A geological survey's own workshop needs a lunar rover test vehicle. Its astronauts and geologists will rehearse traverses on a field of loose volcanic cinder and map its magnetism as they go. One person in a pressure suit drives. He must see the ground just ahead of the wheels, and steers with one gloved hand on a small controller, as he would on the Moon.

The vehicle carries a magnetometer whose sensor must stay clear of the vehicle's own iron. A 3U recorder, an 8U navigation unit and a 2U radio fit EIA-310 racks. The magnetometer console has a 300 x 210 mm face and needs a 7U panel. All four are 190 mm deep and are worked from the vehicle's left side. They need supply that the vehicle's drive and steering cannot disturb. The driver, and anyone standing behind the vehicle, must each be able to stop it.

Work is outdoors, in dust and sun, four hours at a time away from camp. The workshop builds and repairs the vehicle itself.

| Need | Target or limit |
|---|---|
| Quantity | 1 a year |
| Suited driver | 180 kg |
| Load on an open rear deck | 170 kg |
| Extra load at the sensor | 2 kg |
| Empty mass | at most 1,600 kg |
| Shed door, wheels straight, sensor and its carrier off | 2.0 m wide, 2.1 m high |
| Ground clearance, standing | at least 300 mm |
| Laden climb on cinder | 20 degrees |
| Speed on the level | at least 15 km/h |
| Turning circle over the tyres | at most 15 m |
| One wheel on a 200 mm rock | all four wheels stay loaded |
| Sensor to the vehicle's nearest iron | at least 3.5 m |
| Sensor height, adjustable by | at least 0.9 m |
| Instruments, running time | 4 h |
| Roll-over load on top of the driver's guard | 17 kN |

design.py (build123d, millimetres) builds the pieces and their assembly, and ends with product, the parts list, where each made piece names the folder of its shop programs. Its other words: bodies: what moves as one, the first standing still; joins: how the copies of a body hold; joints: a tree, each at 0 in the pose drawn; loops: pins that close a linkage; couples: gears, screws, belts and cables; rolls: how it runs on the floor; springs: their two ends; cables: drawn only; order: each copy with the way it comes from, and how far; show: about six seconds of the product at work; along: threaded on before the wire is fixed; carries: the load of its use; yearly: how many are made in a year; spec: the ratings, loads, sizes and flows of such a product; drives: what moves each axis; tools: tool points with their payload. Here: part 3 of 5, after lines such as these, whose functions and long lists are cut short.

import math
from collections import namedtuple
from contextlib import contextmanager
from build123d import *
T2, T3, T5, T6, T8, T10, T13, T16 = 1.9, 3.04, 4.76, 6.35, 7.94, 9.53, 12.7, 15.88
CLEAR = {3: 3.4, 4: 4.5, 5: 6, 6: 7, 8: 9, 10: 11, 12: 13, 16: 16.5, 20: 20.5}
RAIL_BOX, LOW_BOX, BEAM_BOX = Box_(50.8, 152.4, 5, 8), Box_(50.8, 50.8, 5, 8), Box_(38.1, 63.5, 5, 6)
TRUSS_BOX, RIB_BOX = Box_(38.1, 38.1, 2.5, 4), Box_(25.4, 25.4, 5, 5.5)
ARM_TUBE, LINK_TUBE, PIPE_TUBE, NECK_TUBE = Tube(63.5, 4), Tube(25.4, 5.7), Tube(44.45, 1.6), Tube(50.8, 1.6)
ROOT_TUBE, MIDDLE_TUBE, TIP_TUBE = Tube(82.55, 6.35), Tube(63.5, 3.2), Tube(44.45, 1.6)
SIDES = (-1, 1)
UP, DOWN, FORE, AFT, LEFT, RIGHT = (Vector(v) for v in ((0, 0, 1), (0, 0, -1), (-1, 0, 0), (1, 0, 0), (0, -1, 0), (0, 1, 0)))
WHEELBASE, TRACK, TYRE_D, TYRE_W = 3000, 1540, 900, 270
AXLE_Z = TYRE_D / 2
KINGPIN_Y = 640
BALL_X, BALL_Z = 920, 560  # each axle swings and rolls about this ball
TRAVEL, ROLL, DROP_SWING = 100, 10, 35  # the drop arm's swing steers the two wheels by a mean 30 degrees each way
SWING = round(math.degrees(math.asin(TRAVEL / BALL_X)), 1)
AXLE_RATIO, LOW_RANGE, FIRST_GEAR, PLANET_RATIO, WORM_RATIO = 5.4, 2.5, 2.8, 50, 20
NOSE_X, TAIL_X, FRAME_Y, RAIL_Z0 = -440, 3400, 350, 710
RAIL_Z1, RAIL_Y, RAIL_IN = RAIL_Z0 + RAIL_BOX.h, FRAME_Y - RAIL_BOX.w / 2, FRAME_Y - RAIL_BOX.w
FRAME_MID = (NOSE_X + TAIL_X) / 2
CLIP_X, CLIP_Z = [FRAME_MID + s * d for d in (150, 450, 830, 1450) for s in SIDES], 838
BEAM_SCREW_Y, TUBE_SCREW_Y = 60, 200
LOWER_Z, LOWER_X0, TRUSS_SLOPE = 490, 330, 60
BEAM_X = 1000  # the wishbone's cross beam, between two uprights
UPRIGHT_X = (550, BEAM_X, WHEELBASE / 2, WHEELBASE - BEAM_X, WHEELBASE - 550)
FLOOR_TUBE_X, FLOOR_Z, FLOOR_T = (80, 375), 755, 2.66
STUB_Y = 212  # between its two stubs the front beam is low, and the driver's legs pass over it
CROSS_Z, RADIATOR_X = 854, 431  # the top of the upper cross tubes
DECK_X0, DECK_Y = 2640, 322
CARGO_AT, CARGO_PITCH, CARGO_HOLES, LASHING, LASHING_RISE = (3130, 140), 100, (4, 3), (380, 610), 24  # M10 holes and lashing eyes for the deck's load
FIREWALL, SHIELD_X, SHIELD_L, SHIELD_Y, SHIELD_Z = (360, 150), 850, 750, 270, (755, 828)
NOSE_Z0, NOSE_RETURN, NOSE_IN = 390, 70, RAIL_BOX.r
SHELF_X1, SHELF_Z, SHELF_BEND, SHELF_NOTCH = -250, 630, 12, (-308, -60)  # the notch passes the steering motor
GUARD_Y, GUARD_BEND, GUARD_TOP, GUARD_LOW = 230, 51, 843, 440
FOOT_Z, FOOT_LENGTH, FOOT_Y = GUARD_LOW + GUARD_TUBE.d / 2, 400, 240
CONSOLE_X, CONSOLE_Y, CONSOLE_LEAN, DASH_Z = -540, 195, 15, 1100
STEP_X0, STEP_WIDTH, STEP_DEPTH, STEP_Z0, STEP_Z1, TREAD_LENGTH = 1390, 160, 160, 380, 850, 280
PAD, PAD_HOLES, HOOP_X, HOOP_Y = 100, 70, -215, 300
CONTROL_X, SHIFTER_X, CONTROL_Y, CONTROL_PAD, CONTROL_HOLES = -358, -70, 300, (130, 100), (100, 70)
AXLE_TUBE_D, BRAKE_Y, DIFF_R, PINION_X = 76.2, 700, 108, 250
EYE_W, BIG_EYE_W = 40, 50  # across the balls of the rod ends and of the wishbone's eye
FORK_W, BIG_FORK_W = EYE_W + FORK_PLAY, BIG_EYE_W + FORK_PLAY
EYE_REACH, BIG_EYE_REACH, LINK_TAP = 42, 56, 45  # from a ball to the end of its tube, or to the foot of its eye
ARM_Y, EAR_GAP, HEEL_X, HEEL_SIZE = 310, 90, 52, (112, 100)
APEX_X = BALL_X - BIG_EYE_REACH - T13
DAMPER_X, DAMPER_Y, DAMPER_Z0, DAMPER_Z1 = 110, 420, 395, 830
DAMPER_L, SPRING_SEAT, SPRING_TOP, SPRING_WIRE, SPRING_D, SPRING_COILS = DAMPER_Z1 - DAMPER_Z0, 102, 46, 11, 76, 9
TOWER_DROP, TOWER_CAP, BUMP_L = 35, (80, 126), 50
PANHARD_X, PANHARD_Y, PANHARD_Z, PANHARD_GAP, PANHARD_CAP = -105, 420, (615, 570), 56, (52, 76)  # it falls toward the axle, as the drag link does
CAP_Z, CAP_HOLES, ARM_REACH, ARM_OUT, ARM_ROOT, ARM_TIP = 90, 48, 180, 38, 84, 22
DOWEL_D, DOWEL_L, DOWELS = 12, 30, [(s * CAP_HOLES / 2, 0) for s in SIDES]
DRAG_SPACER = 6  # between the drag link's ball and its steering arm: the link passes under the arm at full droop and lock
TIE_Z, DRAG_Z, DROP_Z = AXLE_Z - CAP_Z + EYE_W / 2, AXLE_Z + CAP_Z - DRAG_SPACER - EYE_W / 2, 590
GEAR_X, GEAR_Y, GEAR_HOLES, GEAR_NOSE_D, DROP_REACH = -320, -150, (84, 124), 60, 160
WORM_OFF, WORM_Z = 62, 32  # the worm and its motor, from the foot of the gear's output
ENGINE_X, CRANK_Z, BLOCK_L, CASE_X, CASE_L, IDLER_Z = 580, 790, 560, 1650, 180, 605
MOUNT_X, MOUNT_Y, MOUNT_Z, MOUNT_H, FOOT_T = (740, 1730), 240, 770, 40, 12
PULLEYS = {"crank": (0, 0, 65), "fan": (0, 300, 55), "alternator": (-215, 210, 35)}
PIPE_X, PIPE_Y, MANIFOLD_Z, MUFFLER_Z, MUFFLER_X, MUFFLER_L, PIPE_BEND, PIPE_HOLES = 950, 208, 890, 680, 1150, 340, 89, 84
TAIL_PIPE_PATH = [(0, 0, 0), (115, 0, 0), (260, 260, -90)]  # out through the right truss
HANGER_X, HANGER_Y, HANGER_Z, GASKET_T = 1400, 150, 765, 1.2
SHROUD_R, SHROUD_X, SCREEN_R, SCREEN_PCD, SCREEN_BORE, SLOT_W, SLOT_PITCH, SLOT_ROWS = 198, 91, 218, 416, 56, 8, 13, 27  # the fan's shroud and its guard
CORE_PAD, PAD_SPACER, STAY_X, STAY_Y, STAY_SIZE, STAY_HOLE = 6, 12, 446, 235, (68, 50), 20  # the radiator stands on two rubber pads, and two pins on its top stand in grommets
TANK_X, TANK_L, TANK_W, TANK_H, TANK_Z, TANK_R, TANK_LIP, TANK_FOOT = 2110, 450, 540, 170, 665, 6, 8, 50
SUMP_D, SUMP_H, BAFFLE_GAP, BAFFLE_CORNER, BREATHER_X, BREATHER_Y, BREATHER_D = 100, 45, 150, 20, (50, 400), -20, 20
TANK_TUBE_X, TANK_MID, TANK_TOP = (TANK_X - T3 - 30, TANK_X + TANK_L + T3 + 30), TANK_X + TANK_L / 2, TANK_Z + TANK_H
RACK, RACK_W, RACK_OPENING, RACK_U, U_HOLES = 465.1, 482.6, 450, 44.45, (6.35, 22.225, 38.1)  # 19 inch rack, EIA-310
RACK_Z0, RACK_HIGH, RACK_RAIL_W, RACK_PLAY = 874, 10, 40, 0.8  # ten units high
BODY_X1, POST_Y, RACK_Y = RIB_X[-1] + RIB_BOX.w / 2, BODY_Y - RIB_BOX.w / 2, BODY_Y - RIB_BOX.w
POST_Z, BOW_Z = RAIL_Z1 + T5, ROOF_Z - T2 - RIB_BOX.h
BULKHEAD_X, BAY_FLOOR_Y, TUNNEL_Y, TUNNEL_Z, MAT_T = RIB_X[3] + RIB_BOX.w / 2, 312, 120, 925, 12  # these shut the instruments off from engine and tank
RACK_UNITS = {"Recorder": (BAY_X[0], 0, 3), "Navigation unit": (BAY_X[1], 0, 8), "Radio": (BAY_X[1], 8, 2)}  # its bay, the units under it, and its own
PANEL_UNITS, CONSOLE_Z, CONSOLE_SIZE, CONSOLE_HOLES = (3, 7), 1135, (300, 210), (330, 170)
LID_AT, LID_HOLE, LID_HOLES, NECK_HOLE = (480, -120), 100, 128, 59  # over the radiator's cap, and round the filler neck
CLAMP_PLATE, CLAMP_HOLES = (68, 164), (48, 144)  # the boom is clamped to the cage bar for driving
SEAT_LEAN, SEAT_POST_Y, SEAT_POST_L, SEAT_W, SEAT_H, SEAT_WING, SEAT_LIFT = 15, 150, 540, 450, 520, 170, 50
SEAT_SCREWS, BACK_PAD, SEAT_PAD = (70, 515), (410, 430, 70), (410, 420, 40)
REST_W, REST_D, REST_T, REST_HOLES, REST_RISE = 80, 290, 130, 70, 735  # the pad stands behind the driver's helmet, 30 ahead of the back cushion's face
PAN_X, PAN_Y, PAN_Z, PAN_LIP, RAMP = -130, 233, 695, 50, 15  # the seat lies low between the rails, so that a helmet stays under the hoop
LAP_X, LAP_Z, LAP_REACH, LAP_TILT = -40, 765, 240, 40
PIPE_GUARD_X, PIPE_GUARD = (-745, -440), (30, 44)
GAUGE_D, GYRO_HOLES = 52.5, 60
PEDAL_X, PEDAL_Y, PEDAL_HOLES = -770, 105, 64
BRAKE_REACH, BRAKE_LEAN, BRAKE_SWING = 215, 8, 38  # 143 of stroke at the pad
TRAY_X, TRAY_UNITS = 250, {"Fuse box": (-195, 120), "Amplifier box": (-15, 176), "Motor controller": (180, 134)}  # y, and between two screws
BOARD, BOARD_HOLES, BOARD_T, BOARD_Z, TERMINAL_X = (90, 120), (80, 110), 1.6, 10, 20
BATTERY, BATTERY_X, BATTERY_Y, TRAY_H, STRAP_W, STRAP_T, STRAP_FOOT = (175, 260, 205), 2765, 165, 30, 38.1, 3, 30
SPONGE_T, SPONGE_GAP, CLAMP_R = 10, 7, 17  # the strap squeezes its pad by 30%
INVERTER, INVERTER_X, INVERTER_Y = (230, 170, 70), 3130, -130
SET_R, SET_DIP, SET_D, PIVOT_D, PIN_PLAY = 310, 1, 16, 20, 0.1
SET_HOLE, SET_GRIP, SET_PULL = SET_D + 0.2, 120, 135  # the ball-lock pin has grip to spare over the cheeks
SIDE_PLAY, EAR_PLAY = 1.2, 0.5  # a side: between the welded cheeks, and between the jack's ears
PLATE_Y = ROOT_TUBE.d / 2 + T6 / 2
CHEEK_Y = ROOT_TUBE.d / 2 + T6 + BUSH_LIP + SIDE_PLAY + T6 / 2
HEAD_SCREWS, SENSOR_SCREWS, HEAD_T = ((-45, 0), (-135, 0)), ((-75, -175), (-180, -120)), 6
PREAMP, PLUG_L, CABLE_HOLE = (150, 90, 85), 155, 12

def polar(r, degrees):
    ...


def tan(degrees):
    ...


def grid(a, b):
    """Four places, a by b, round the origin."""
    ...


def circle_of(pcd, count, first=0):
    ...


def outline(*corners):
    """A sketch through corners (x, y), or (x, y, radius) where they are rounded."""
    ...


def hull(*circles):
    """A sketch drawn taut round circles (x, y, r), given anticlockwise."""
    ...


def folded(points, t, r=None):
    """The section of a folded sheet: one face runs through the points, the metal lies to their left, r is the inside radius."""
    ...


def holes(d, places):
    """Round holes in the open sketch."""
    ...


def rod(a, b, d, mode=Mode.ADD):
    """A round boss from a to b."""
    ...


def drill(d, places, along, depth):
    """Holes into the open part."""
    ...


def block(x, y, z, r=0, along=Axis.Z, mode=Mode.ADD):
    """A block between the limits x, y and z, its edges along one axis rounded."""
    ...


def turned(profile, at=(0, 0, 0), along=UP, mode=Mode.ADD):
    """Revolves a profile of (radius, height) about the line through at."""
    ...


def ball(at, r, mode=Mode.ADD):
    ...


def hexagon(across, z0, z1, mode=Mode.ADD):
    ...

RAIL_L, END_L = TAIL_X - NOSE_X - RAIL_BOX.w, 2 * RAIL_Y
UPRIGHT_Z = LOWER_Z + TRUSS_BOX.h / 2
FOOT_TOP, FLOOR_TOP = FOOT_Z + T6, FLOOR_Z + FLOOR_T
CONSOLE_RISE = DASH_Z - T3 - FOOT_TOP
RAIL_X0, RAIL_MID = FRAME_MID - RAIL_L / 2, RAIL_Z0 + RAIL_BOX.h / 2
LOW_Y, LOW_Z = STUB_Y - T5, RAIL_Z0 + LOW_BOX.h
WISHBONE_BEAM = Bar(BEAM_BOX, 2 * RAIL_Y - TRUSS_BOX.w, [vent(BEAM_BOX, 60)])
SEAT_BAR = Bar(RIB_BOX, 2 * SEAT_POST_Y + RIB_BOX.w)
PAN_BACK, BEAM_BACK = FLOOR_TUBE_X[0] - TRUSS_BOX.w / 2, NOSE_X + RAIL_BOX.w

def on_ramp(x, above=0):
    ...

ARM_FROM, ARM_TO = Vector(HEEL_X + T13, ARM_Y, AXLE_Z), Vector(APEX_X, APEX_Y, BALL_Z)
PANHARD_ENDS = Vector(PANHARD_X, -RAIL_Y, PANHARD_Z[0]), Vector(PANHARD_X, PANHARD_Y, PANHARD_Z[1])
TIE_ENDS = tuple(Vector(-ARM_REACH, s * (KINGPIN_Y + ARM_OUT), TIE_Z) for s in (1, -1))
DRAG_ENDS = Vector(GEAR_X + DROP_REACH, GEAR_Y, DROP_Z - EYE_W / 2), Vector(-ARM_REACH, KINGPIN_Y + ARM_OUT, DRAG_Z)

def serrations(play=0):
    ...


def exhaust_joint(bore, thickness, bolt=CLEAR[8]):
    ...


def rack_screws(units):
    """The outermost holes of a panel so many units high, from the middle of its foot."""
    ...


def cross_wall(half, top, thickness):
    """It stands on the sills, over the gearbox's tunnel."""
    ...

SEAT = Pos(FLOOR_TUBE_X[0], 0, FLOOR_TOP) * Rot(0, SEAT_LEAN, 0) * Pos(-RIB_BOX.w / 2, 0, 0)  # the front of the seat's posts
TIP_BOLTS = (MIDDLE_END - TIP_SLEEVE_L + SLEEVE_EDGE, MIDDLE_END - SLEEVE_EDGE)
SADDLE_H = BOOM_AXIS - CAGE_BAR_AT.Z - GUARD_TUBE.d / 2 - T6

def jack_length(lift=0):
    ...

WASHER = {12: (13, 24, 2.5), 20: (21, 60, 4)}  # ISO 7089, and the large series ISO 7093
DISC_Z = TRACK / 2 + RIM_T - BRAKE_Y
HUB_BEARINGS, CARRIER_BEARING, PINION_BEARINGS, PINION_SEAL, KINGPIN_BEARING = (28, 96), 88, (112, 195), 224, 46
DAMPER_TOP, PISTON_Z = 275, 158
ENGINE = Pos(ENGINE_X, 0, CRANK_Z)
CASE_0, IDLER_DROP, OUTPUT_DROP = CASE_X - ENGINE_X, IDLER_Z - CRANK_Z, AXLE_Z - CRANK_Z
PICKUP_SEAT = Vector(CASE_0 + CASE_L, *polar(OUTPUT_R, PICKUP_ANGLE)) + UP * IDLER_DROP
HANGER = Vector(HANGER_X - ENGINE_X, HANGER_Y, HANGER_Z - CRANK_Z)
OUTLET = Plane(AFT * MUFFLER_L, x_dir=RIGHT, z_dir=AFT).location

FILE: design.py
def make_muffler():
    hanger = Vector(HANGER_X - MUFFLER_X, HANGER_Y - PIPE_Y, HANGER_Z - MUFFLER_Z)
    bore = PIPE_TUBE.d / 2 - PIPE_TUBE.wall
    with BuildPart() as muffler:
        block((hanger.X - 42, hanger.X + 42), (hanger.Y, hanger.Y + 4), (0, hanger.Z + 15))
        block((hanger.X - 42, hanger.X + 42), (hanger.Y, -50), (0, 4))
        turned([(bore, 0), (25, 0), (25, 25), (56, 35), (56, MUFFLER_L - 35), (25, MUFFLER_L - 25), (25, MUFFLER_L), (bore, MUFFLER_L)], along=AFT)
        add(OUTLET * exhaust_joint(2 * bore, T13, 8))
        drill(108, [AFT * 38], AFT, MUFFLER_L - 76)
        drill(CLEAR[8], [hanger + AFT * s * 28 for s in SIDES], RIGHT, 4)
    return muffler.part


def make_exhaust_gasket():
    return exhaust_joint(PIPE_TUBE.d - 2 * PIPE_TUBE.wall, GASKET_T)


FAN_Z = CRANK_Z + PULLEYS["fan"][1] - CROSS_Z
SHROUD_BOSSES = [Vector(SHROUD_X, y, FAN_Z + z) for y, z in circle_of(SCREEN_PCD, 4, 45)]
CORE_FEET, CORE_BACK = [Vector(0, s * TUBE_SCREW_Y, CORE_PAD) for s in SIDES], 25


def make_radiator():
    """About the top of the cross tube under it; the core faces forward."""
    cap = LID_AT[0] - RADIATOR_X - 10
    with BuildPart() as radiator:
        for z in ((CORE_PAD, 46), (400, 450)):  # header tanks
            block((-CORE_BACK, CORE_BACK), (-294, 294), z, 8, Axis.Y)
        block((0, cap + 22), (LID_AT[1] - 22, LID_AT[1] + 22), (425, 450), 10)  # filler and cap
        rod((cap, LID_AT[1], 450), (cap, LID_AT[1], 468), 44)
        for s in SIDES:  # steady pins
            rod((STAY_X - RADIATOR_X, s * STAY_Y, 440), (STAY_X - RADIATOR_X, s * STAY_Y, BOW_Z - CROSS_Z + 12), STAY_HOLE - 8)
        drill(6, CORE_FEET, UP, 14)
        with BuildSketch(Plane.YZ.offset(CORE_BACK - 2)):  # fan shroud
            with Locations((0, FAN_Z)):
                Rectangle(560, 412)
        extrude(amount=2)
        rod((CORE_BACK, 0, FAN_Z), (SHROUD_X, 0, FAN_Z), 2 * SHROUD_R + 4)
        drill(2 * SHROUD_R, [(CORE_BACK - 2, 0, FAN_Z)], AFT, SHROUD_X)
        for at in SHROUD_BOSSES:
            rod(at, (CORE_BACK, at.Y, at.Z), 18)
        drill(5, SHROUD_BOSSES, FORE, 11)
        with BuildSketch(Plane.YZ.offset(-17)):  # tubes and fins
            with Locations((0, 223)):
                Rectangle(576, 360)
                with GridLocations(15, 1, 38, 1):
                    Rectangle(11, 340, mode=Mode.SUBTRACT)
        extrude(amount=34)
    return radiator.part


def make_fuel_pickup():
    foot = -TANK_H - SUMP_H + 15
    with BuildPart() as pickup:
        turned([(3, foot), (5, foot), (5, 0), (12, 0), (12, 4), (4.5, 4), (4.5, 22), (3, 22)])
    return pickup.part


def make_sump():
    r = SUMP_D / 2
    with BuildPart() as sump:
        turned([(r - 2, 0), (r - 2, 2 - SUMP_H, 10), (0, 2 - SUMP_H), (0, -SUMP_H), (r, -SUMP_H, 12), (r, 0)])
        hexagon(19, -SUMP_H - 10, -SUMP_H)  # drain plug
    return sump.part


def make_breather():
    with BuildPart() as valve:
        turned([(0, -12), (BREATHER_D / 2 - 0.2, -12), (BREATHER_D / 2 - 0.2, 0), (17, 0), (17, 4), (12, 4), (12, 42, 4), (0, 42)])
        rod((-25, 0, 34), (25, 0, 34), 7)  # barbs
    return valve.part


def make_heat_mat():
    return cross_wall(RACK_Y - 2, BOW_Z - 2, -MAT_T)


def make_filler_cap():
    with BuildPart() as cap:
        turned([(NECK_TUBE.d / 2, 10), (38, 10), (38, 34, 8), (0, 38), (0, 30), (NECK_TUBE.d / 2, 30)])
    return cap.part


# ================================================================ bought: steering gear, about the foot of its housing, on the output shaft's axis
SECTOR_END = DROP_Z - SHELF_Z
WORM_R, GEAR_FOOT, GEAR_TOP, POT_Z, PLANETS_Y, MOTOR_Y = 20, 24, 56, 80, (95, 170), 370


def make_steering_box():
    with BuildPart() as box:
        block((-58, 58), (-78, 78), (0, GEAR_FOOT), 12)
        rod(UP * GEAR_FOOT, UP * GEAR_TOP, 104)
        rod((0, 0, SECTOR_END + T16 + 6), (0, 0, 0), GEAR_NOSE_D)
        rod((WORM_OFF, -62, WORM_Z), (WORM_OFF, PLANETS_Y[0], WORM_Z), 54)
        rod((WORM_OFF, PLANETS_Y[0], WORM_Z), (WORM_OFF, PLANETS_Y[1], WORM_Z), 80)
        block((-30, -22), (-15, 15), (GEAR_TOP, POT_Z))  # bridge for the potentiometer
        block((-30, 15), (-15, 15), (POT_Z - 4, POT_Z))
        drill(88, [UP * (WORM_Z - 15)], UP, 30)
        drill(32.2, [UP * WORM_Z], UP, GEAR_TOP - WORM_Z)
        drill(40.2, [UP * WORM_Z], DOWN, 160)
        for d, y0, y1 in ((2 * WORM_R + 1, -42, 42), (20.2, -56, PLANETS_Y[1]), (68, PLANETS_Y[0] + 8, PLANETS_Y[1])):
            drill(d, [(WORM_OFF, y0, WORM_Z)], RIGHT, y1 - y0)
        drill(12, [(x, y, 0) for x, y in grid(*GEAR_HOLES)], UP, GEAR_FOOT)
    return box.part


def make_sector_shaft():
    wheel = WORM_OFF - WORM_R - 0.3
    with BuildPart() as shaft:
        turned([(0, SECTOR_END - 31), (10, SECTOR_END - 31), (10, SECTOR_END + T16), (20, SECTOR_END + T16),
                (20, WORM_Z - 12), (wheel, WORM_Z - 12), (wheel, WORM_Z + 12), (16, WORM_Z + 12), (16, POT_Z - 10), (3, POT_Z - 10), (3, POT_Z - 4.2), (0, POT_Z - 4.2)])
        extrude(Plane.XY.offset(SECTOR_END + 1) * outline(*serrations(0.03)), amount=T16 - 1)
        block((0, 20), (-5, 5), (GEAR_TOP + 3, GEAR_TOP + 13))  # cam for the limit switches
    return shaft.part


def make_worm_shaft():
    """With the planet carrier at its end."""
    near, far = PLANETS_Y[0] + 10, PLANETS_Y[1] - 4
    with BuildPart() as shaft:
        turned([(0, -55), (10, -55), (10, -41), (WORM_R, -41), (WORM_R, 41), (10, 41), (10, near), (33, near), (33, far), (6.3, far), (6.3, far - 25), (0, far - 25)], along=RIGHT)
    return shaft.part


def make_steering_motor():
    face = PLANETS_Y[1]
    with BuildPart() as motor:
        turned([(8.2, face), (54, face), (54, MOTOR_Y - 10), (46, MOTOR_Y), (0, MOTOR_Y), (0, MOTOR_Y - 8), (6.2, MOTOR_Y - 8), (6.2, MOTOR_Y - 20), (37, MOTOR_Y - 20), (37, face + 12), (8.2, face + 12)], along=RIGHT)
    return motor.part


def make_armature():
    face = PLANETS_Y[1]
    with BuildPart() as armature:
        turned([(0, face - 26), (6, face - 26), (6, face), (8, face), (8, face + 25), (36.4, face + 25), (36.4, MOTOR_Y - 60), (20, MOTOR_Y - 60), (20, MOTOR_Y - 27), (6, MOTOR_Y - 27), (6, MOTOR_Y - 9), (0, MOTOR_Y - 9)], along=RIGHT)
    return armature.part


def make_potentiometer():
    with BuildPart() as pot:
        rod((0, 0, 0), UP * 18, 28)
        block((-20, -12), (-8, 8), (5, 13))
    return pot.part


def make_limit_switch():
    with BuildPart() as switch:
        block((24, 46), (0, 14), (0, 16), 2)
        rod((18, 4, 8), (24, 4, 8), 4)
    return switch.part


# ================================================================ bought: controls, seat pads, electrics and instruments
STICK_Z, LEVER_Z, SHIFTER_Z, PEDAL_PIVOT = 62, 45, 22, Vector(-26, 0, 22)
SHIFT_SWING, SHIFT_CABLE = 25, Vector(62, 0, 87)  # 55 of cable stroke


def control_foot():
    block((-CONTROL_PAD[0] / 2 + 4, CONTROL_PAD[0] / 2 - 4), (-CONTROL_PAD[1] / 2 + 4, CONTROL_PAD[1] / 2 - 4), (0, 5), 8)
    drill(CLEAR[6], [(x, y, 0) for x, y in grid(*CONTROL_HOLES)], UP, 5)


def make_stick_box():
    with BuildPart() as box:
        control_foot()
        block((-38, 38), (-42, 42), (5, STICK_Z + 6), 8)
        ball(UP * STICK_Z, 22.2, Mode.SUBTRACT)
    return box.part


def make_stick():
    with BuildPart() as stick:
        ball((0, 0, 0), 22)
        turned([(0, 0), (7, 0), (7, 90), (17, 95, 3), (20, 190, 12), (0, 198)])
    return stick.part


def make_lever_base():
    with BuildPart() as base:
        control_foot()
        for y in (10.2, -6.2):
            extrude(Plane.XZ.offset(-y) * hull((-36, 5, 0), (36, 5, 0), (0, LEVER_Z, 26)), amount=4)
        rod((0, -10, LEVER_Z), (0, 10, LEVER_Z), 12)
    return base.part


def make_brake_lever():
    with BuildPart() as lever:
        extrude(Plane.XZ * hull((0, 0, 20), (-60, 130, 9)), amount=6, both=True)
        rod((-55, 0, 119), (-100, 0, 217), 28)
        drill(12.2, [LEFT * 10], RIGHT, 20)
    return lever.part


def make_shifter_gate():
    with BuildPart() as gate:
        control_foot()
        for y in (10.2, -6.2):
            extrude(Plane.XZ.offset(-y) * outline((-42, 5), (42, 5), (SHIFT_CABLE.X, 70), (SHIFT_CABLE.X, 104, 8), (0, 118, 90), (-SHIFT_CABLE.X, 104, 8), (-SHIFT_CABLE.X, 70)), amount=4)
        block((SHIFT_CABLE.X - 8, SHIFT_CABLE.X), (-10, 10), (SHIFT_CABLE.Z - 10, SHIFT_CABLE.Z + 10))  # the sheath's stop
        rod((0, -10, SHIFTER_Z), (0, 10, SHIFTER_Z), 12)
    return gate.part


def make_shift_lever():
    with BuildPart() as lever:
        extrude(Plane.XZ * hull((0, 0, 14), (0, 150, 7)), amount=6, both=True)
        ball(UP * 160, 18)
        drill(12.2, [LEFT * 10], RIGHT, 20)
    return lever.part


def pedal_base():
    block((-60, 20), (-42, 42), (0, 5), 8)
    for s in SIDES:
        block((PEDAL_PIVOT.X - 12, PEDAL_PIVOT.X + 12), sorted((s * 20.2, s * 25)), (5, PEDAL_PIVOT.Z + 12))
    rod(PEDAL_PIVOT + LEFT * 22, PEDAL_PIVOT + RIGHT * 22, 10)
    drill(CLEAR[6], [(0, s * PEDAL_HOLES / 2, 0) for s in SIDES], UP, 5)


def make_throttle_base():
    with BuildPart() as base:
        pedal_base()
    return base.part


def make_master_cylinder():
    with BuildPart() as base:
        pedal_base()
        block((-60, -16), (-74, -25), (0, 30), 4)
        rod((-50, -58, 30), (50, -58, 30), 30)
        rod((-10, -58, 35), (-10, -58, 100), 32)  # reservoir
    return base.part


def make_brake_pedal():
    with BuildPart() as pedal:
        upright = Plane.XZ.rotated((0, -BRAKE_LEAN, 0))
        extrude(upright * hull((0, 0, 12), (0, BRAKE_REACH, 6)), amount=20, both=True)
        extrude(upright * hull((6, BRAKE_REACH - 30, 6), (10, BRAKE_REACH + 30, 6)), amount=38, both=True)
        drill(10.2, [LEFT * 30], RIGHT, 60)
    return pedal.part


def make_throttle_pedal():
    with BuildPart() as pedal:
        extrude(Plane.XZ * hull((0, 0, 12), (-60, 120, 5)), amount=20, both=True)
        extrude(Plane.XZ * hull((-42, 96, 6), (-88, 188, 6)), amount=38, both=True)
        drill(10.2, [LEFT * 30], RIGHT, 60)
    return pedal.part


def make_cushion(x, y, z):
    with BuildPart() as cushion:
        Box(x, y, z, align=(Align.CENTER, Align.CENTER, Align.MIN))
        fillet(cushion.edges().group_by(Axis.Z)[-1] + cushion.edges().filter_by(Axis.Z), 22)
    return cushion.part


def make_seat_cushion():
    """It lies on the pan, and runs up the gear cover."""
    (long, wide, thick), rear, lift = SEAT_PAD, PAN_BACK - 30, T3 / polar(1, RAMP)[0]
    with BuildPart() as cushion:
        extrude(Plane.XZ * folded([on_ramp(rear - long, lift), (PAN_X + lift / tan(RAMP), PAN_Z), (rear, PAN_Z)], thick, 20), amount=wide / 2, both=True)
        fillet(cushion.edges().filter_by(Axis.Y).sort_by(Axis.Z)[-1], 25)
    return cushion.part


def make_lap_belt():
    """Buckled, about the line through its two anchors; its end plates lie against the seat's cheeks."""
    with BuildPart() as belt:
        extrude(folded([(18, PAN_Y), (-LAP_REACH, PAN_Y), (-LAP_REACH, -PAN_Y), (18, -PAN_Y)], 2, 90), amount=24, both=True)
        block((-LAP_REACH - 10, 5 - LAP_REACH), (-35, 35), (-30, 30), 6, Axis.X)
        drill(CLEAR[10], [LEFT * PAN_Y], RIGHT, 2 * PAN_Y)
    return belt.part


def make_helmet_rest():
    with BuildPart() as rest:
        turned([(0, 0), (REST_D / 2, 0, 40), (REST_D / 2, REST_T, 85), (0, REST_T)])
        drill(6, [(s * REST_HOLES / 2, 0, 0) for s in SIDES], UP, 14)
    return rest.part


def make_panel_unit(barrel, depth, *head):
    """A switch or gauge with a threaded barrel, and its head in front of the panel at z = 0."""
    with BuildPart() as unit:
        turned([(0, -depth), (barrel / 2, -depth), (barrel / 2, 0), *head, (0, head[-1][1])])
    return unit.part


MUSHROOM = ((15, 0), (15, 14), (20, 16), (20, 26, 6), (8, 30))


def make_panel_switch():
    with BuildPart() as switch:
        add(make_panel_unit(22, 26, (16, 0), (16, 6), (11, 9)))
        block((-3, 3), (-15, 15), (8, 30), 2)
    return switch.part


def make_gyrocompass():
    with BuildPart() as gyro:
        block((-44, 44), (-52, 52), (8, 100), 14, Axis.X)
        rod((40, 0, 54), (50, 0, 54), 80)
        for x, y in grid(GYRO_HOLES, GYRO_HOLES):  # rubber isolators
            rod((x, y, 0), (x, y, 10), 18)
            drill(5, [(x, y, 0)], UP, 11)
    return gyro.part


def flanged_case(x, y, z, apart, d):
    """A case with two ears along y."""
    block((-15, 15), (-apart / 2 - 10, apart / 2 + 10), (0, 4), 6)
    block((-x / 2, x / 2), (-y / 2, y / 2), (0 if x > 70 else 4, z), 6)
    drill(CLEAR[d], [(0, s * apart / 2, 0) for s in SIDES], UP, 4)

MAIN_STUDS, CONTROLLER = [Vector(x, 28, 58) for x in (-22, 2)], (150, 110, 42)


def make_fuse_box():
    with BuildPart() as box:
        flanged_case(130, 96, 42, TRAY_UNITS["Fuse box"][1], 5)
        for y in range(-35, 36, 14):
            rod((-50, y, 42), (-50, y, 54), 11)  # fuse holders
        block((-30, 0), (-40, -8), (42, 72), 3)  # ignition relay
        rod((37, -15, 42), (37, -15, 96), 52)  # main contactor
        for at in MAIN_STUDS:
            rod(at, at + DOWN * 16, 16)
    return box.part


def make_motor_controller():
    x, y, z = CONTROLLER
    with BuildPart() as controller:
        flanged_case(x, y, z, TRAY_UNITS["Motor controller"][1], 5)
        for fin in range(-8, 49, 8):
            block((-x / 2 + 6, x / 2 - 6), (fin - 1.5, fin + 1.5), (z, z + 22))
        for at in MAIN_STUDS:
            rod((at.X, -at.Y, z), (at.X, -at.Y, at.Z), 16)
    return controller.part


AMP_BOX, AMP_WALL, AMP_PILLARS, GLAND_Y, GLAND_Z = (120, 150, 55), 3, (106, 136), (-48, -16, 16, 48), 36


def make_amplifier_box():
    x, y, z = AMP_BOX
    with BuildPart() as box:
        flanged_case(x, y, z, TRAY_UNITS["Amplifier box"][1], 5)
        block((AMP_WALL - x / 2, x / 2 - AMP_WALL), (AMP_WALL - y / 2, y / 2 - AMP_WALL), (AMP_WALL, z), 4, mode=Mode.SUBTRACT)
        for places, top, d in ((grid(*AMP_PILLARS), z, 4), (grid(*BOARD_HOLES), BOARD_Z, 3)):
            for u, v in places:
                rod((u, v, AMP_WALL), (u, v, top), 2.4 * d)
                drill(d, [(u, v, top)], DOWN, 2.6 * d)
        drill(16, [(x / 2, v, GLAND_Z) for v in GLAND_Y], FORE, AMP_WALL)
    return box.part


def make_amplifier_lid():
    with BuildPart() as lid:
        with BuildSketch():
            RectangleRounded(*AMP_BOX[:2], 6)
            holes(CLEAR[4], grid(*AMP_PILLARS))
        extrude(amount=AMP_WALL)
    return lid.part


TERMINALS = [(-55, s * 100, BATTERY[2] + 18) for s in SIDES]


def make_battery():
    with BuildPart() as battery:
        Box(*BATTERY, align=(Align.CENTER, Align.CENTER, Align.MIN))
        fillet(battery.edges(), 6)
        for x, y, z in TERMINALS:
            rod((x, y, BATTERY[2]), (x, y, z), 18)
        for y in (-105, -72, -39, 39, 72, 105):
            rod((30, y, BATTERY[2]), (30, y, BATTERY[2] + 8), 24)
    return battery.part


def make_battery_clamp(fused):
    """On a battery's post; z = 0 is half way up the post."""
    with BuildPart() as clamp:
        rod(DOWN * 7, UP * 7, 2 * CLAMP_R)
        block((-30, -10), (-10, 10), (-7, 7), 3)
        if fused:
            block((-30, CLAMP_R), (-CLAMP_R, CLAMP_R), (7, 30), 6)  # the fuse, under its insulating cap
        drill(18, [DOWN * 7], UP, 18)
    return clamp.part


def make_battery_pad():
    with BuildPart() as pad:
        Box(BATTERY[0] - 20, STRAP_W - 2, SPONGE_T, align=(Align.CENTER, Align.CENTER, Align.MAX))
    return pad.part


def make_inverter():
    with BuildPart() as inverter:
        flanged_case(INVERTER[1], INVERTER[0], INVERTER[2], INVERTER[0] + 24, 6)
        for x in range(-70, 71, 20):
            block((x - 6, x + 6), (-INVERTER[0] / 2, INVERTER[0] / 2), (INVERTER[2] - 14, INVERTER[2]), mode=Mode.SUBTRACT)
    return inverter.part


def make_stop_box():
    with BuildPart() as box:
        flanged_case(60, 70, 44, 2 * BEAM_SCREW_Y, 5)
        turned([(0, 0), *MUSHROOM, (0, MUSHROOM[-1][1])], UP * 44)
    return box.part


RACK_DEPTH, SOCKET_L = 190, 12
SOCKETS = {"Recorder": [(170, 95), (60, 95)], "Navigation unit": [(50, 95), (0, 320), (-170, 95), (-170, 260), (-120, 130), (-70, 130)], "Radio": [(0, 45)], "Magnetometer console": [(120, 0), (60, -65), (0, 45)]}


def rear_sockets(name):
    for x, y in SOCKETS[name]:
        rod((x, y, -RACK_DEPTH), (x, y, -RACK_DEPTH - SOCKET_L), 22)


def make_rack_unit(name):
    """A 19 inch case: x along the vehicle, y up from its foot; its ears lie on the rails at z = 0."""
    units = RACK_UNITS[name][2]
    with BuildPart() as unit:
        block((-RACK_W / 2, RACK_W / 2), (RACK_PLAY / 2, units * RACK_U - RACK_PLAY / 2), (0, 3))
        block((-212, 212), (2, units * RACK_U - 2), (-RACK_DEPTH, 0), 4)
        rear_sockets(name)
        drill(CLEAR[5], [(x, y, 0) for x, y in rack_screws(units)], UP, 3)
    return unit.part


def make_magnetometer_console():
    w, h = (v / 2 for v in CONSOLE_SIZE)
    with BuildPart() as console:
        block((-w, w), (-h, h), (0, 24), 4)
        block((-w - 24, w + 24), (-h - 4, h + 4), (-RACK_DEPTH, 0), 4)
        rear_sockets("Magnetometer console")
        drill(5, [(x, y, 0) for x, y in grid(*CONSOLE_HOLES)], DOWN, 10)
    return console.part


def make_knob(d, high):
    with BuildPart() as knob:
        turned([(0, 0), (d / 2, 0), (d / 2, high / 3), (0.38 * d, high / 3 + 1), (0.35 * d, high), (0, high)])
    return knob.part


def make_ball_lock_pin():
    with BuildPart() as pin:
        turned([(0, -SET_GRIP - 12), (SET_D / 2 - 2, -SET_GRIP - 12), (SET_D / 2 - 0.05, -SET_GRIP - 8), (SET_D / 2 - 0.05, 0), (13, 0), (13, 5), (9, 8), (9, 22), (17, 27), (17, 33), (5, 33), (5, 38), (0, 38)])
    return pin.part


CLAMP_HINGE, CLAMP_OPEN = RIGHT * 58, 110


def make_clamp_saddle():
    """About the boom's axis; its rubber lining is drawn as part of it."""
    (long, wide), y = CLAMP_PLATE, CLAMP_HINGE.Y
    with BuildPart() as saddle:
        block((-long / 2, long / 2), (-wide / 2, wide / 2), (-SADDLE_H, 5 - SADDLE_H), 8)
        block((-20, 20), (-50, 50), (-SADDLE_H, 0))
        for x in ((-20, -10), (10, 20)):
            block(x, (48, y), (-14, 0))
            rod((x[0], y, 0), (x[1], y, 0), 14)
        rod(CLAMP_HINGE + FORE * 12, CLAMP_HINGE + AFT * 12, 6)
        block((-8, 8), (-54, -50), (-44, -37))  # the latch's catch
        drill(ROOT_TUBE.d, [FORE * 30], AFT, 60)
        drill(CLEAR[6], [(u, v, -SADDLE_H) for u, v in grid(*CLAMP_HOLES)], UP, 5)
    return saddle.part


def make_clamp_cap():
    with BuildPart() as cap:
        rod(FORE * 20, AFT * 20, 98)
        split(bisect_by=Plane.XY.offset(0.5))
        block((-9.8, 9.8), (44, CLAMP_HINGE.Y), (0.5, 7))
        rod(CLAMP_HINGE + FORE * 9.8, CLAMP_HINGE + AFT * 9.8, 14)
        block((-8, 8), (-58, -44), (0.5, 10))  # over-centre latch
        block((-8, 8), (-58, -50.2), (-36.8, 1))
        drill(ROOT_TUBE.d + 0.1, [FORE * 30], AFT, 60)
        drill(6.2, [CLAMP_HINGE + FORE * 10], AFT, 20)
    return cap.part


JACK_NUT = (150, 185)  # along the jack, from its foot


def make_jack_barrel():
    half = CHEEK_Y - T6 / 2 - SIDE_PLAY
    with BuildPart() as barrel:
        rod(LEFT * half, RIGHT * half, 34)
        rod((0, 0, 0), AFT * JACK_NUT[0], 30)
        drill(16.4, [AFT * 20], AFT, JACK_NUT[0])
        drill(PIVOT_D + 0.1, [LEFT * half], RIGHT, 2 * half)
    return barrel.part


def make_jack_screw():
    half, head = PLATE_Y - T6 / 2 - EAR_PLAY, AFT * jack_length()
    with BuildPart() as screw:
        rod(AFT * 21, head, 16)
        rod(head + LEFT * half, head + RIGHT * half, 28)
        drill(12.2, [head + LEFT * half], RIGHT, 2 * half)
    return screw.part


def make_jack_wheel():
    near, far = JACK_NUT[0] + 0.1, JACK_NUT[1]
    with BuildPart() as wheel:
        turned([(8.1, near), (50, near, 5), (50, near + 14, 5), (38, near + 14, 4), (38, near + 5), (16, near + 5), (16, far), (8.1, far)], along=AFT)
    return wheel.part


def make_preamplifier():
    x, y, z = PREAMP
    with BuildPart() as box:
        block((-x / 2, x / 2), (-y / 2, y / 2), (-z, 0), 8, Axis.X)
        rod((-x / 2 - 18, 0, -z / 2), (x / 2 + 18, 0, -z / 2), 18)  # sockets
        drill(6, [(u - sum(TIP_BOLTS) / 2, 0, 0) for u in TIP_BOLTS], DOWN, 20)
    return box.part


def make_sensor():
    with BuildPart() as sensor:
        with BuildSketch():
            add(hull((*SENSOR_SCREWS[0], 32), (-70, -62, 30), (-135, -62, 26), (*SENSOR_SCREWS[1], 28)))
            holes(CLEAR[6], SENSOR_SCREWS)
        extrude(amount=TIP_TUBE.d / 2, both=True)
        rod((-50, -150, 0), (-18, -150, 0), 16)  # socket
    return sensor.part


# ================================================================ where each copy goes, in the order of assembly
PLACES, BODIES, JOINS, JOINTS, LOOPS, COUPLES, SPRINGS = {}, {"frame": []}, [], [], [], [], []
STEPS = [[]]  # the order; the last list is the group that is being built aside
ENDS = {"front": Location(), "rear": Pos(WHEELBASE, 0, 0) * Rot(0, 0, 180)}  # the rear running gear is the front's, turned round
HAND = {-1: "left", 1: "right"}


def spot(at, z=UP, x=None):
    return Plane(tuple(at), x_dir=x and tuple(x), z_dir=tuple(z)).location


def point(place, *xyz):
    return (place * Pos(*xyz)).position


def way(place, direction):
    return point(place, direction) - place.position


def copy(name, place, body="frame"):
    PLACES.setdefault(name, []).append(place)
    BODIES.setdefault(body, []).append(f"{name}-{len(PLACES[name])}")
    return BODIES[body][-1]


def step(copies, source, travel, out=()):
    """out: their further way from there, if it isn't open."""
    STEPS[-1].append({"put": list(copies), **({"path": [source * travel, *out]} if out else {"from": source, "travel": travel})})


def join(how, piece, *others):
    JOINS.extend([piece, other, how] for other in others)


def fit(name, place, source=UP, travel=150, body="frame", weld=(), out=()):
    """One copy, brought in from source, and welded to others if they are named."""
    piece = copy(name, place, body)
    step([piece], source, travel, out)
    join("weld", piece, *weld)
    return piece


def fasten(name, places, body="frame", travel=None, out=()):
    """Screws or nuts that come in along their own z. Those that go into a tapped hole are set with threadlocker."""
    copies = [copy(name, place, body) for place in places]
    step(copies, way(places[0], UP), travel or int(name.rpartition("x")[2]) + 4, out)
    return copies


def bolt_through(bolt, nut, places, grip, body="frame", out=(), bolt_out=()):
    fasten(bolt, places, body, out=bolt_out)
    fasten(nut, [p * Pos(0, 0, -grip) * Rot(180, 0, 0) for p in places], body, int(bolt.rpartition("x")[2]) - grip + 2, out)


def sleeves(name, mouths, face):
    """Crush sleeves, dropped into the holes at mouths."""
    step([copy(name, spot(at, face.cross(RIGHT), -face)) for at in mouths], face, 45)


@contextmanager
def aside(name, source, travel, out=()):
    STEPS.append([])
    yield
    steps = STEPS.pop()
    STEPS[-1].append({"group": name, "steps": steps})
    step(["@" + name], source, travel, out)


def joint(name, kind, on, at, axis, moves=None, **more):
    JOINTS.append({"name": name, "type": kind, "on": on, "moves": moves or name, "at": at, "axis": axis, **more})


def ball_loop(first, second, at):
    LOOPS.append({"between": [first, second], "at": at, "type": "ball"})


def couple(follows, drive, ratio, *between, unit=True):
    COUPLES.append({"follows": follows, "drive": drive, "ratio": ratio, "between": between, **({"unit": True} if unit else {})})


# ---------------------------------------------------------------- the frame, MIG welded on a table
rail = {1: fit("Main rail", Pos(RAIL_X0, RAIL_Y, RAIL_MID))}
rear_beam = fit("Rear beam", spot((TAIL_X - RAIL_BOX.w / 2, RAIL_Y, RAIL_MID), x=LEFT), weld=[rail[1]], travel=200)
rail[-1] = fit("Main rail", spot((FRAME_MID + RAIL_L / 2, -RAIL_Y, RAIL_MID), x=FORE), LEFT, weld=[rear_beam])
stub = {s: fit("Beam stub", spot((RAIL_X0, s * RAIL_Y, RAIL_MID), DOWN * s, LEFT * s), FORE, weld=[rail[s]]) for s in SIDES}
caps = [fit("Stub cap", spot((RAIL_X0, s * STUB_Y, RAIL_MID), LEFT * s, AFT), weld=[stub[s]], travel=200) for s in SIDES]
front_beam = fit("Front beam", spot((RAIL_X0, -LOW_Y, RAIL_Z0 + LOW_BOX.h / 2), x=RIGHT), FORE, weld=caps)
floor_tubes = [fit("Floor tube", spot((x, RAIL_IN, FLOOR_Z - TRUSS_BOX.h / 2), x=LEFT), DOWN, weld=rail.values()) for x in FLOOR_TUBE_X]
deck_beams = [fit("Deck beam", spot((x, RAIL_IN, RAIL_Z1 - BEAM_BOX.h / 2), x=LEFT), weld=rail.values()) for x in (BATTERY_X, INVERTER_X)]
cross_tubes = [fit("Cross tube", spot((x, -RAIL_IN, CROSS_Z - TRUSS_BOX.h / 2), x=RIGHT), weld=rail.values()) for x in (RADIATOR_X, *TANK_TUBE_X)]
fit("Firewall", spot((RADIATOR_X - TRUSS_BOX.w / 2, 0, CROSS_Z - 5), FORE, LEFT), weld=cross_tubes[:1], travel=200)
fit("Heat shield", Pos(SHIELD_X, 0, 0), weld=[rail[1]])
upright = {}
for s in SIDES:
    for x in UPRIGHT_X:
        upright[x, s] = fit("Upright", spot((x, s * RAIL_Y, UPRIGHT_Z), RIGHT * s, UP), DOWN, weld=[rail[s]])
    lower = fit("Lower rail", spot((LOWER_X0, s * RAIL_Y, LOWER_Z), LEFT, AFT), DOWN, weld=[upright[x, s] for x in UPRIGHT_X])
    for T in ENDS.values():
        side = s * way(T, RIGHT).Y
        run, rise = polar(1, TRUSS_SLOPE)
        fit("Truss strut", T * spot((LOWER_X0, side * RAIL_Y, LOWER_Z), RIGHT, (-run, 0, rise)), RIGHT * s, weld=[lower, rail[s]])
for T in ENDS.values():
    turn = round(way(T, RIGHT).Y)
    cross_beam = fit("Wishbone beam", T * spot((BEAM_X, -WISHBONE_BEAM.length / 2, BALL_Z), x=RIGHT), way(T, AFT), weld=[upright[round(point(T, BEAM_X, 0, 0).X), s] for s in SIDES])
    for s in SIDES:
        fit("Ball lug", T * spot((BALL_X, s * (BIG_FORK_W + T10) / 2, BALL_Z), LEFT, AFT), way(T, FORE), weld=[cross_beam])
        lugs = [fit("Tower lug", T * spot((DAMPER_X + k * (FORK_W + T6) / 2, s * DAMPER_Y, DAMPER_Z1), AFT * s, RIGHT * s), way(T, RIGHT * s), weld=[rail[s * turn]]) for k in SIDES]
        fit("Tower cap", T * Pos(DAMPER_X, s * (DECK_Y + 4 + TOWER_CAP[1] / 2), RAIL_Z1), weld=[*lugs, rail[s * turn]])
        fit("Panhard hanger", T * spot(PANHARD_ENDS[0] + AFT * s * (FORK_W + T6) / 2, AFT, RIGHT), DOWN, weld=[rail[-turn]])
MOUNTS = [Vector(x, s * MOUNT_Y, MOUNT_Z) for x in MOUNT_X for s in SIDES]
for at in MOUNTS:
    s = round(at.Y / MOUNT_Y)
    fit("Engine bracket", spot(at, x=AFT * s), LEFT * s, weld=[rail[s]])
GEAR = Pos(GEAR_X, GEAR_Y, SHELF_Z)
nose = fit("Nose panel", Pos(NOSE_X + NOSE_IN, 0, NOSE_Z0), DOWN, weld=[*rail.values(), *stub.values(), front_beam])
fit("Gear shelf", Pos(0, 0, SHELF_Z), DOWN, 340, weld=[*rail.values(), nose])
guards = [fit("Nose guard", Pos(NOSE_X, s * GUARD_Y, GUARD_LOW), FORE, weld=[nose, stub[s]]) for s in SIDES]
foot_plate = fit("Foot plate", Pos(NOSE_X + NOSE_IN, 0, FOOT_Z), travel=100, weld=[*guards, nose])
fit("Pipe guard", Pos(PIPE_GUARD_X[0], -FOOT_Y, FOOT_TOP), travel=100, weld=[foot_plate])
legs = [fit("Console leg", spot((CONSOLE_X - CONSOLE_RISE * tan(CONSOLE_LEAN), s * CONSOLE_Y, FOOT_TOP), RIGHT, (tan(CONSOLE_LEAN), 0, 1)), weld=[foot_plate]) for s in SIDES]
DASH = Pos(CONSOLE_X, 0, DASH_Z)
fit("Dash shelf", DASH, weld=legs)
floor = fit("Floor", Pos(0, 0, FLOOR_Z), weld=floor_tubes)
seat_posts = [fit("Seat post", spot((FLOOR_TUBE_X[0], s * SEAT_POST_Y, FLOOR_TOP), RIGHT, way(SEAT, UP)), weld=[floor]) for s in SIDES]
seat_bar = fit("Seat bar", SEAT * spot((RIB_BOX.w / 2, -SEAT_BAR.length / 2, SEAT_POST_L + RIB_BOX.h / 2), x=RIGHT), weld=seat_posts)
REST = SEAT * spot((RIB_BOX.w, 0, REST_RISE), FORE, UP)
fit("Rest bracket", REST, way(SEAT, AFT), weld=[seat_bar])
seat_cheeks = [fit("Seat cheek", spot(RIGHT * s * (PAN_Y + T5 / 2), LEFT, AFT), weld=[floor_tubes[0], stub[s]]) for s in SIDES]
pan = fit("Seat pan", Location(), DOWN, weld=[floor_tubes[0], *seat_cheeks])
for s in SIDES:
    fit("Hoop pad", Pos(HOOP_X, s * HOOP_Y, RAIL_Z1), weld=[rail[s]])
    for x in (CONTROL_X, SHIFTER_X):
        fit("Control pad", Pos(x, s * CONTROL_Y, RAIL_Z1), weld=[rail[s]])
DECK_Z = RAIL_Z1 + T3
deck = fit("Rear deck", Pos(DECK_X0, 0, RAIL_Z1), weld=[*rail.values(), *deck_beams, rear_beam])
for x, y in grid(*LASHING):
    fit("Lashing eye", spot((CARGO_AT[0] + x, y, DECK_Z + LASHING_RISE), LEFT, AFT), weld=[deck])
channel = fit("Step channel", Pos(STEP_X0, -FRAME_Y, STEP_Z0), LEFT, weld=[rail[-1]])
fit("Step tread", Pos(STEP_X0, -FRAME_Y, STEP_Z0 - T6), DOWN, weld=[channel])
fit("Step top", Pos(STEP_X0, -FRAME_Y, STEP_Z1), weld=[channel, rail[-1]])
for s in SIDES:
    for places, open_side in ((CLIP_X[:-1], UP), (CLIP_X[-1:], DOWN)):  # the last lies under the deck
        clips = [spot((x, s * RAIL_IN, CLIP_Z), LEFT * s, AFT * s) for x in places]
        step([copy("Loom clip", place) for place in clips], open_side, 150)
        fasten("Screw M5x10", [place * Pos(0, 0, 3) for place in clips], travel=45)


# ---------------------------------------------------------------- axles, links and dampers
def link(name, body, ends, bolts, carriers):
    """A tube with a rod end and a jam nut at each end; bolts are the axes of its two eyes."""
    along = (ends[1] - ends[0]).normalized()
    square = lambda axis: along.cross(axis.cross(along))
    fit(name, spot(ends[0] + along * EYE_REACH, square(UP), along), body=body)
    for at, inward, axis, carrier in zip(ends, (along, -along), bolts, carriers):
        with aside(f"{body} end {len(PLACES.get('Rod end', [])) + 1}", -inward, 50):
            step([copy("Rod end", spot(at, square(axis), inward), body), copy("Rod end ball", spot(at, axis), carrier)], UP, 50)
            fit("Jam nut M16", spot(at + inward * EYE_REACH, -inward, axis.cross(inward)), inward, 50, body)
    joint(body, "ball", carriers[0], ends[0], along)
    ball_loop(body, carriers[1], ends[1])


WHEEL_AT, SHAFT, DIFF, PINION, HALF_SHAFT = {}, {}, {}, {}, {}
for end, T in ENDS.items():
    axle, turn, CENTRE = f"{end} axle", round(way(T, RIGHT).Y), T * Pos(0, 0, AXLE_Z)
    fore, aft = way(T, FORE), way(T, AFT)
    joint(axle, "ball", "frame", point(T, BALL_X, 0, BALL_Z), AFT, range={"lean": [-SWING, SWING], "turn": [-ROLL, ROLL]})  # each by itself; together the dampers' stroke ends them sooner
    joint(f"{end} differential", "hinge", axle, CENTRE.position, RIGHT)
    joint(f"{end} pinion", "hinge", axle, point(CENTRE, PINION_BEARINGS[1], 0, 0), AFT)
    with aside(axle, DOWN, 520):
        housing = copy(f"{end.title()} axle housing", CENTRE, axle)
        DIFF[end], PINION[end] = copy("Differential", CENTRE, f"{end} differential"), copy("Pinion", CENTRE, f"{end} pinion")
        unit, knuckle = [housing, DIFF[end], PINION[end]], {}
        unit += [copy("Pinion bearing", CENTRE * spot(AFT * x, AFT), axle) for x in PINION_BEARINGS] + [copy("Pinion seal", CENTRE * spot(AFT * PINION_SEAL, AFT), axle)]
        for s in SIDES:
            wheel, carrier = f"{end} {HAND[s]} wheel", f"{HAND[s]} knuckle" if end == "front" else axle
            ON_AXLE = spot(CENTRE.position, RIGHT * s, UP)
            W = WHEEL_AT[wheel] = ON_AXLE * Pos(0, 0, BRAKE_Y)
            unit += [copy("Taper bearing", ON_AXLE * Pos(0, 0, CARRIER_BEARING), axle), copy("Spindle", W, carrier), copy("Hub", W, wheel), copy("Hub seal", W * Pos(0, 0, 17), wheel)]
            unit += [copy("Brake shoe", W * Rot(0, 0, a), carrier) for a in (0, 180)] + [copy("Taper bearing", W * Pos(0, 0, z), wheel) for z in HUB_BEARINGS]
            if end == "front":
                pin = Vector(0, s * KINGPIN_Y, AXLE_Z)
                knuckle[s], HALF_SHAFT[s] = copy("Knuckle", spot(pin, UP * s, AFT), carrier), copy("Front half shaft", ON_AXLE, "front differential")
                unit += [knuckle[s], HALF_SHAFT[s], *(copy("Kingpin bearing", spot(pin + up * KINGPIN_BEARING, up), axle) for up in (UP, DOWN))]
                joint(f"{HAND[s]} kingpin", "hinge", axle, pin, UP, carrier)
            SHAFT[wheel] = copy("Stub shaft" if end == "front" else "Rear half shaft", W, wheel)
            unit.append(SHAFT[wheel])
            joint(wheel, "hinge", carrier, point(W, 0, 0, DISC_Z), LEFT)
        step(unit, UP, 300)

        arms = []
        for s in SIDES:
            ears = [fit("Arm ear", CENTRE * spot(RIGHT * (s * ARM_Y + k * EAR_GAP / 2), LEFT, AFT), aft, 80, axle, [housing]) for k in SIDES]
            heel = fit("Heel plate", CENTRE * spot((HEEL_X, s * ARM_Y, 0), AFT, RIGHT), aft, 80, axle, ears)
            for k in SIDES:
                fit("Damper lug", CENTRE * spot(RIGHT * (s * DAMPER_Y + k * (FORK_W + T6) / 2), LEFT, AFT), aft + DOWN * 0.7, 80, axle, [housing])
            start, finish = (Vector(v.X, s * v.Y, v.Z) for v in (ARM_FROM, ARM_TO))
            along = (finish - start).normalized()
            arms.append(fit("Wishbone arm", T * spot(start, AFT.cross(along), along), aft, 80, axle, [heel]))
        apex = fit("Apex plate", T * spot((APEX_X, 0, BALL_Z), AFT, RIGHT), aft, 80, axle, arms)
        ears = [fit("Panhard ear", CENTRE * spot(RIGHT * (PANHARD_Y + k * PANHARD_GAP / 2), LEFT, AFT), fore + UP * 0.7, 80, axle, [housing]) for k in SIDES]
        fit("Panhard cap", T * Pos(PANHARD_ENDS[1] + DOWN * EYE_W / 2), UP, 80, axle, ears)

        BALL = T * spot((BALL_X, 0, BALL_Z), RIGHT, FORE)
        eye = copy("Wishbone end", BALL, axle)
        step([eye, copy("Wishbone ball", BALL)], aft, 60)
        join("weld", eye, apex)
        with aside(f"{end} Panhard rod", UP, 100):
            link("Panhard rod", f"{end} Panhard rod", [point(T, p) for p in PANHARD_ENDS], (AFT, UP), ("frame", axle))
        bolt_through("Bolt M16x80", "Lock nut M16", [T * Pos(PANHARD_ENDS[1] + UP * EYE_W / 2)], EYE_W + T13, axle)

        for s in SIDES:
            damper, EYE = f"{end} {HAND[s * turn]} damper", T * Pos(DAMPER_X, s * DAMPER_Y, DAMPER_Z0)
            top, spring = point(EYE, 0, 0, DAMPER_L), copy("Coil spring", EYE * Pos(0, 0, SPRING_SEAT))
            step([copy("Damper body", EYE, damper), copy("Damper rod", EYE, f"{damper} rod"), spring, copy("Bump stop", EYE * Pos(0, 0, DAMPER_L - SPRING_TOP), f"{damper} rod"),
                  copy("Damper ball", spot(EYE.position, RIGHT), axle), copy("Damper ball", spot(top, AFT))], UP, 120)
            bolt_through("Bolt M16x80", "Lock nut M16", [EYE * spot(RIGHT * s * (FORK_W / 2 + T6), RIGHT * s)], FORK_W + 2 * T6, axle)
            joint(f"{damper} rod", "ball", "frame", top, UP)
            joint(damper, "slide", f"{damper} rod", point(EYE, 0, 0, DAMPER_TOP), UP)
            ball_loop(damper, axle, EYE.position)
            SPRINGS.append({"copy": spring, "from": [damper, point(EYE, 0, 0, SPRING_SEAT)], "to": [f"{damper} rod", point(EYE, 0, 0, DAMPER_L - SPRING_TOP)]})

        if end == "front":
            for s, up in ((-1, DOWN), (1, DOWN), (1, UP)):
                cap = Vector(0, s * KINGPIN_Y, AXLE_Z) + up * CAP_Z
                for dowel in fasten("Dowel", [spot(cap + Vector(at) - up * DOWEL_L / 2, up) for at in DOWELS], f"{HAND[s]} knuckle", 40):
                    join("press", dowel, knuckle[s])
                fit("Steering arm", spot(cap + up * T16 / 2, UP * s, AFT), up, 60, f"{HAND[s]} knuckle")
                fasten("Bolt M12x30", [spot(cap + Vector(x, y) + up * T16, up) for x, y in grid(CAP_HOLES, CAP_HOLES)], f"{HAND[s]} knuckle")
            with aside("tie rod", FORE, 100):
                link("Tie rod", "tie rod", TIE_ENDS, (UP, UP), ("right knuckle", "left knuckle"))
            for at, carrier in zip(TIE_ENDS, ("right knuckle", "left knuckle")):
                bolt_through("Bolt M16x80", "Lock nut M16", [spot(at + DOWN * (EYE_W / 2 + T16), DOWN)], EYE_W + T16, carrier)
    bolt_through("Bolt M20x100", "Lock nut M20", [BALL * Pos(0, 0, BIG_FORK_W / 2 + T10)], BIG_FORK_W + 2 * T10)
    bolt_through("Bolt M16x80", "Lock nut M16", [T * spot(PANHARD_ENDS[0] + FORE * (FORK_W / 2 + T6), FORE)], FORK_W + 2 * T6, out=[way(T, LEFT) * 200, UP * 400])
    for s in SIDES:
        bolt_through("Bolt M16x80", "Lock nut M16", [T * spot((DAMPER_X + FORK_W / 2 + T6, s * DAMPER_Y, DAMPER_Z1), AFT)], FORK_W + 2 * T6)
for s in SIDES:
    couple(f"front {HAND[s]} wheel", "front differential", -1, SHAFT[f"front {HAND[s]} wheel"], HALF_SHAFT[s])
couple("rear right wheel", "rear differential", -1, SHAFT["rear right wheel"], DIFF["rear"])
couple("rear differential", "rear left wheel", -1, DIFF["rear"], SHAFT["rear left wheel"])
couple("rear pinion", "rear differential", AXLE_RATIO, PINION["rear"], DIFF["rear"])
couple("front differential", "front pinion", 1 / AXLE_RATIO, DIFF["front"], PINION["front"])

# ---------------------------------------------------------------- steering gear
WORM = GEAR * Pos(WORM_OFF, 0, WORM_Z)
sector, worm, armature, motor = copy("Sector shaft", GEAR, "drop arm"), copy("Worm shaft", WORM, "worm shaft"), copy("Armature", WORM, "armature"), copy("Steering motor", WORM)
step([copy("Steering box", GEAR), sector, worm, armature, motor, copy("Potentiometer", GEAR * Pos(0, 0, POT_Z)),
      *(copy("Limit switch", GEAR * Rot(0, 0, s * (DROP_SWING + 22.5) - 12) * Pos(0, 0, GEAR_TOP)) for s in SIDES)], UP, 320)
fasten("Bolt M12x30", [GEAR * spot((x, y, -T10), DOWN) for x, y in grid(*GEAR_HOLES)])
fit("Drop arm", GEAR * Pos(0, 0, SECTOR_END), DOWN, 60, "drop arm")
UNDER_WASHER = GEAR * Pos(0, 0, SECTOR_END - WASHER[20][2])
fit("Sector washer", UNDER_WASHER, DOWN, 40, "drop arm")
fasten("Lock nut M20", [UNDER_WASHER * Rot(180, 0, 0)], "drop arm", 40)
with aside("drag link", FORE, 70):
    link("Drag link", "drag link", DRAG_ENDS, (UP, UP), ("drop arm", "right knuckle"))
bolt_through("Bolt M16x80", "Lock nut M16", [spot(DRAG_ENDS[0] + DOWN * EYE_W / 2, DOWN)], EYE_W + T16, "drop arm", bolt_out=[FORE * 80, DOWN * 440])
fit("Rod end spacer", Pos(DRAG_ENDS[1] + UP * EYE_W / 2), FORE, 45, "right knuckle")
bolt_through("Bolt M16x90", "Lock nut M16", [spot(DRAG_ENDS[1] + UP * (EYE_W / 2 + DRAG_SPACER + T16))], EYE_W + DRAG_SPACER + T16, "right knuckle")
joint("steering", "hinge", "frame", GEAR.position, UP, "drop arm", range=[-DROP_SWING, DROP_SWING])
joint("worm shaft", "hinge", "frame", WORM.position, RIGHT)
joint("armature", "hinge", "frame", point(WORM, 0, MOTOR_Y - 100, 0), RIGHT)
couple("worm shaft", "steering", WORM_RATIO, worm, sector)
couple("armature", "worm shaft", PLANET_RATIO, armature, worm)

# ---------------------------------------------------------------- power train
for at in MOUNTS:
    fit("Engine mount", Pos(at), travel=120)
fasten("Lock nut M12", [spot(at + DOWN * T5, DOWN) for at in MOUNTS], travel=30)
FAN, ALTERNATOR = (ENGINE * Pos(0, *PULLEYS[name][:2]) for name in ("fan", "alternator"))
IDLER, OUTPUT, PICKUP = Pos(CASE_X, 0, IDLER_Z), Pos(CASE_X, 0, AXLE_Z), ENGINE * spot(PICKUP_SEAT, AFT)
with aside("power unit", UP, 600):
    engine, crank, fan, rotor, belt = copy("Engine", ENGINE), copy("Crankshaft", ENGINE, "crankshaft"), copy("Fan", FAN, "fan"), copy("Alternator rotor", ALTERNATOR, "alternator"), copy("Fan belt", ENGINE)
    main_shaft, idler, output = copy("Gearbox shaft", ENGINE, "gearbox shaft"), copy("Idler", IDLER, "idler"), copy("Output shaft", OUTPUT, "transfer output")
    step([engine, crank, fan, rotor, belt, main_shaft, idler, output, copy("Alternator", ALTERNATOR), copy("Pulse pickup", PICKUP),
          *(copy(name, ENGINE) for name in ("Starter", "Air cleaner", "Gearbox", "Transfer case"))], UP, 100)
    PIPE = Pos(PIPE_X, PIPE_Y, MANIFOLD_Z)
    with aside("exhaust", RIGHT, 150):
        muffler = fit("Muffler", Pos(MUFFLER_X, PIPE_Y, MUFFLER_Z))
        down_pipe = fit("Down pipe", PIPE, FORE, weld=[muffler])
        fit("Exhaust flange", PIPE, weld=[down_pipe])
        fit("Exhaust gasket", PIPE * Pos(0, 0, GASKET_T))
    fasten("Bolt M8x16", [PIPE * spot((s * PIPE_HOLES / 2, 0, -T5), DOWN) for s in SIDES])
    fasten("Bolt M8x16", [ENGINE * spot(HANGER + Vector(s * 28, 4), RIGHT) for s in SIDES])
fasten("Lock nut M12", [Pos(at + UP * (MOUNT_H + FOOT_T)) for at in MOUNTS], travel=24)
TAIL = Pos(MUFFLER_X + MUFFLER_L + GASKET_T, PIPE_Y, MUFFLER_Z)
TAIL_FACE = spot(TAIL.position, FORE, RIGHT)
with aside("tail pipe", AFT, 40, [(Vector(TAIL_PIPE_PATH[2]) - Vector(TAIL_PIPE_PATH[1])) * 1.2]):
    fit("Exhaust flange", TAIL_FACE, FORE, weld=[fit("Tail pipe", TAIL)])
    fit("Exhaust gasket", TAIL_FACE * Pos(0, 0, GASKET_T), FORE)
fasten("Bolt M8x16", [TAIL_FACE * spot((s * PIPE_HOLES / 2, 0, -T5), DOWN) for s in SIDES])
for name, at in (("crankshaft", point(ENGINE, 10, 0, 0)), ("fan", FAN.position), ("alternator", ALTERNATOR.position), ("gearbox shaft", point(ENGINE, CASE_0, 0, 0)), ("idler", point(IDLER, 8, 0, 0)), ("transfer output", OUTPUT.position)):
    joint(name, "hinge", "frame", at, AFT)
couple("idler", "transfer output", -1, idler, output)
couple("gearbox shaft", "idler", -LOW_RANGE, main_shaft, idler)
couple("crankshaft", "gearbox shaft", FIRST_GEAR, crank, main_shaft)  # first of three gears and a reverse, without the converter's slip
COUPLES += [{"follows": name, "drive": "crankshaft", "between": [piece, crank], "belt": belt} for name, piece in (("fan", fan), ("alternator", rotor))]
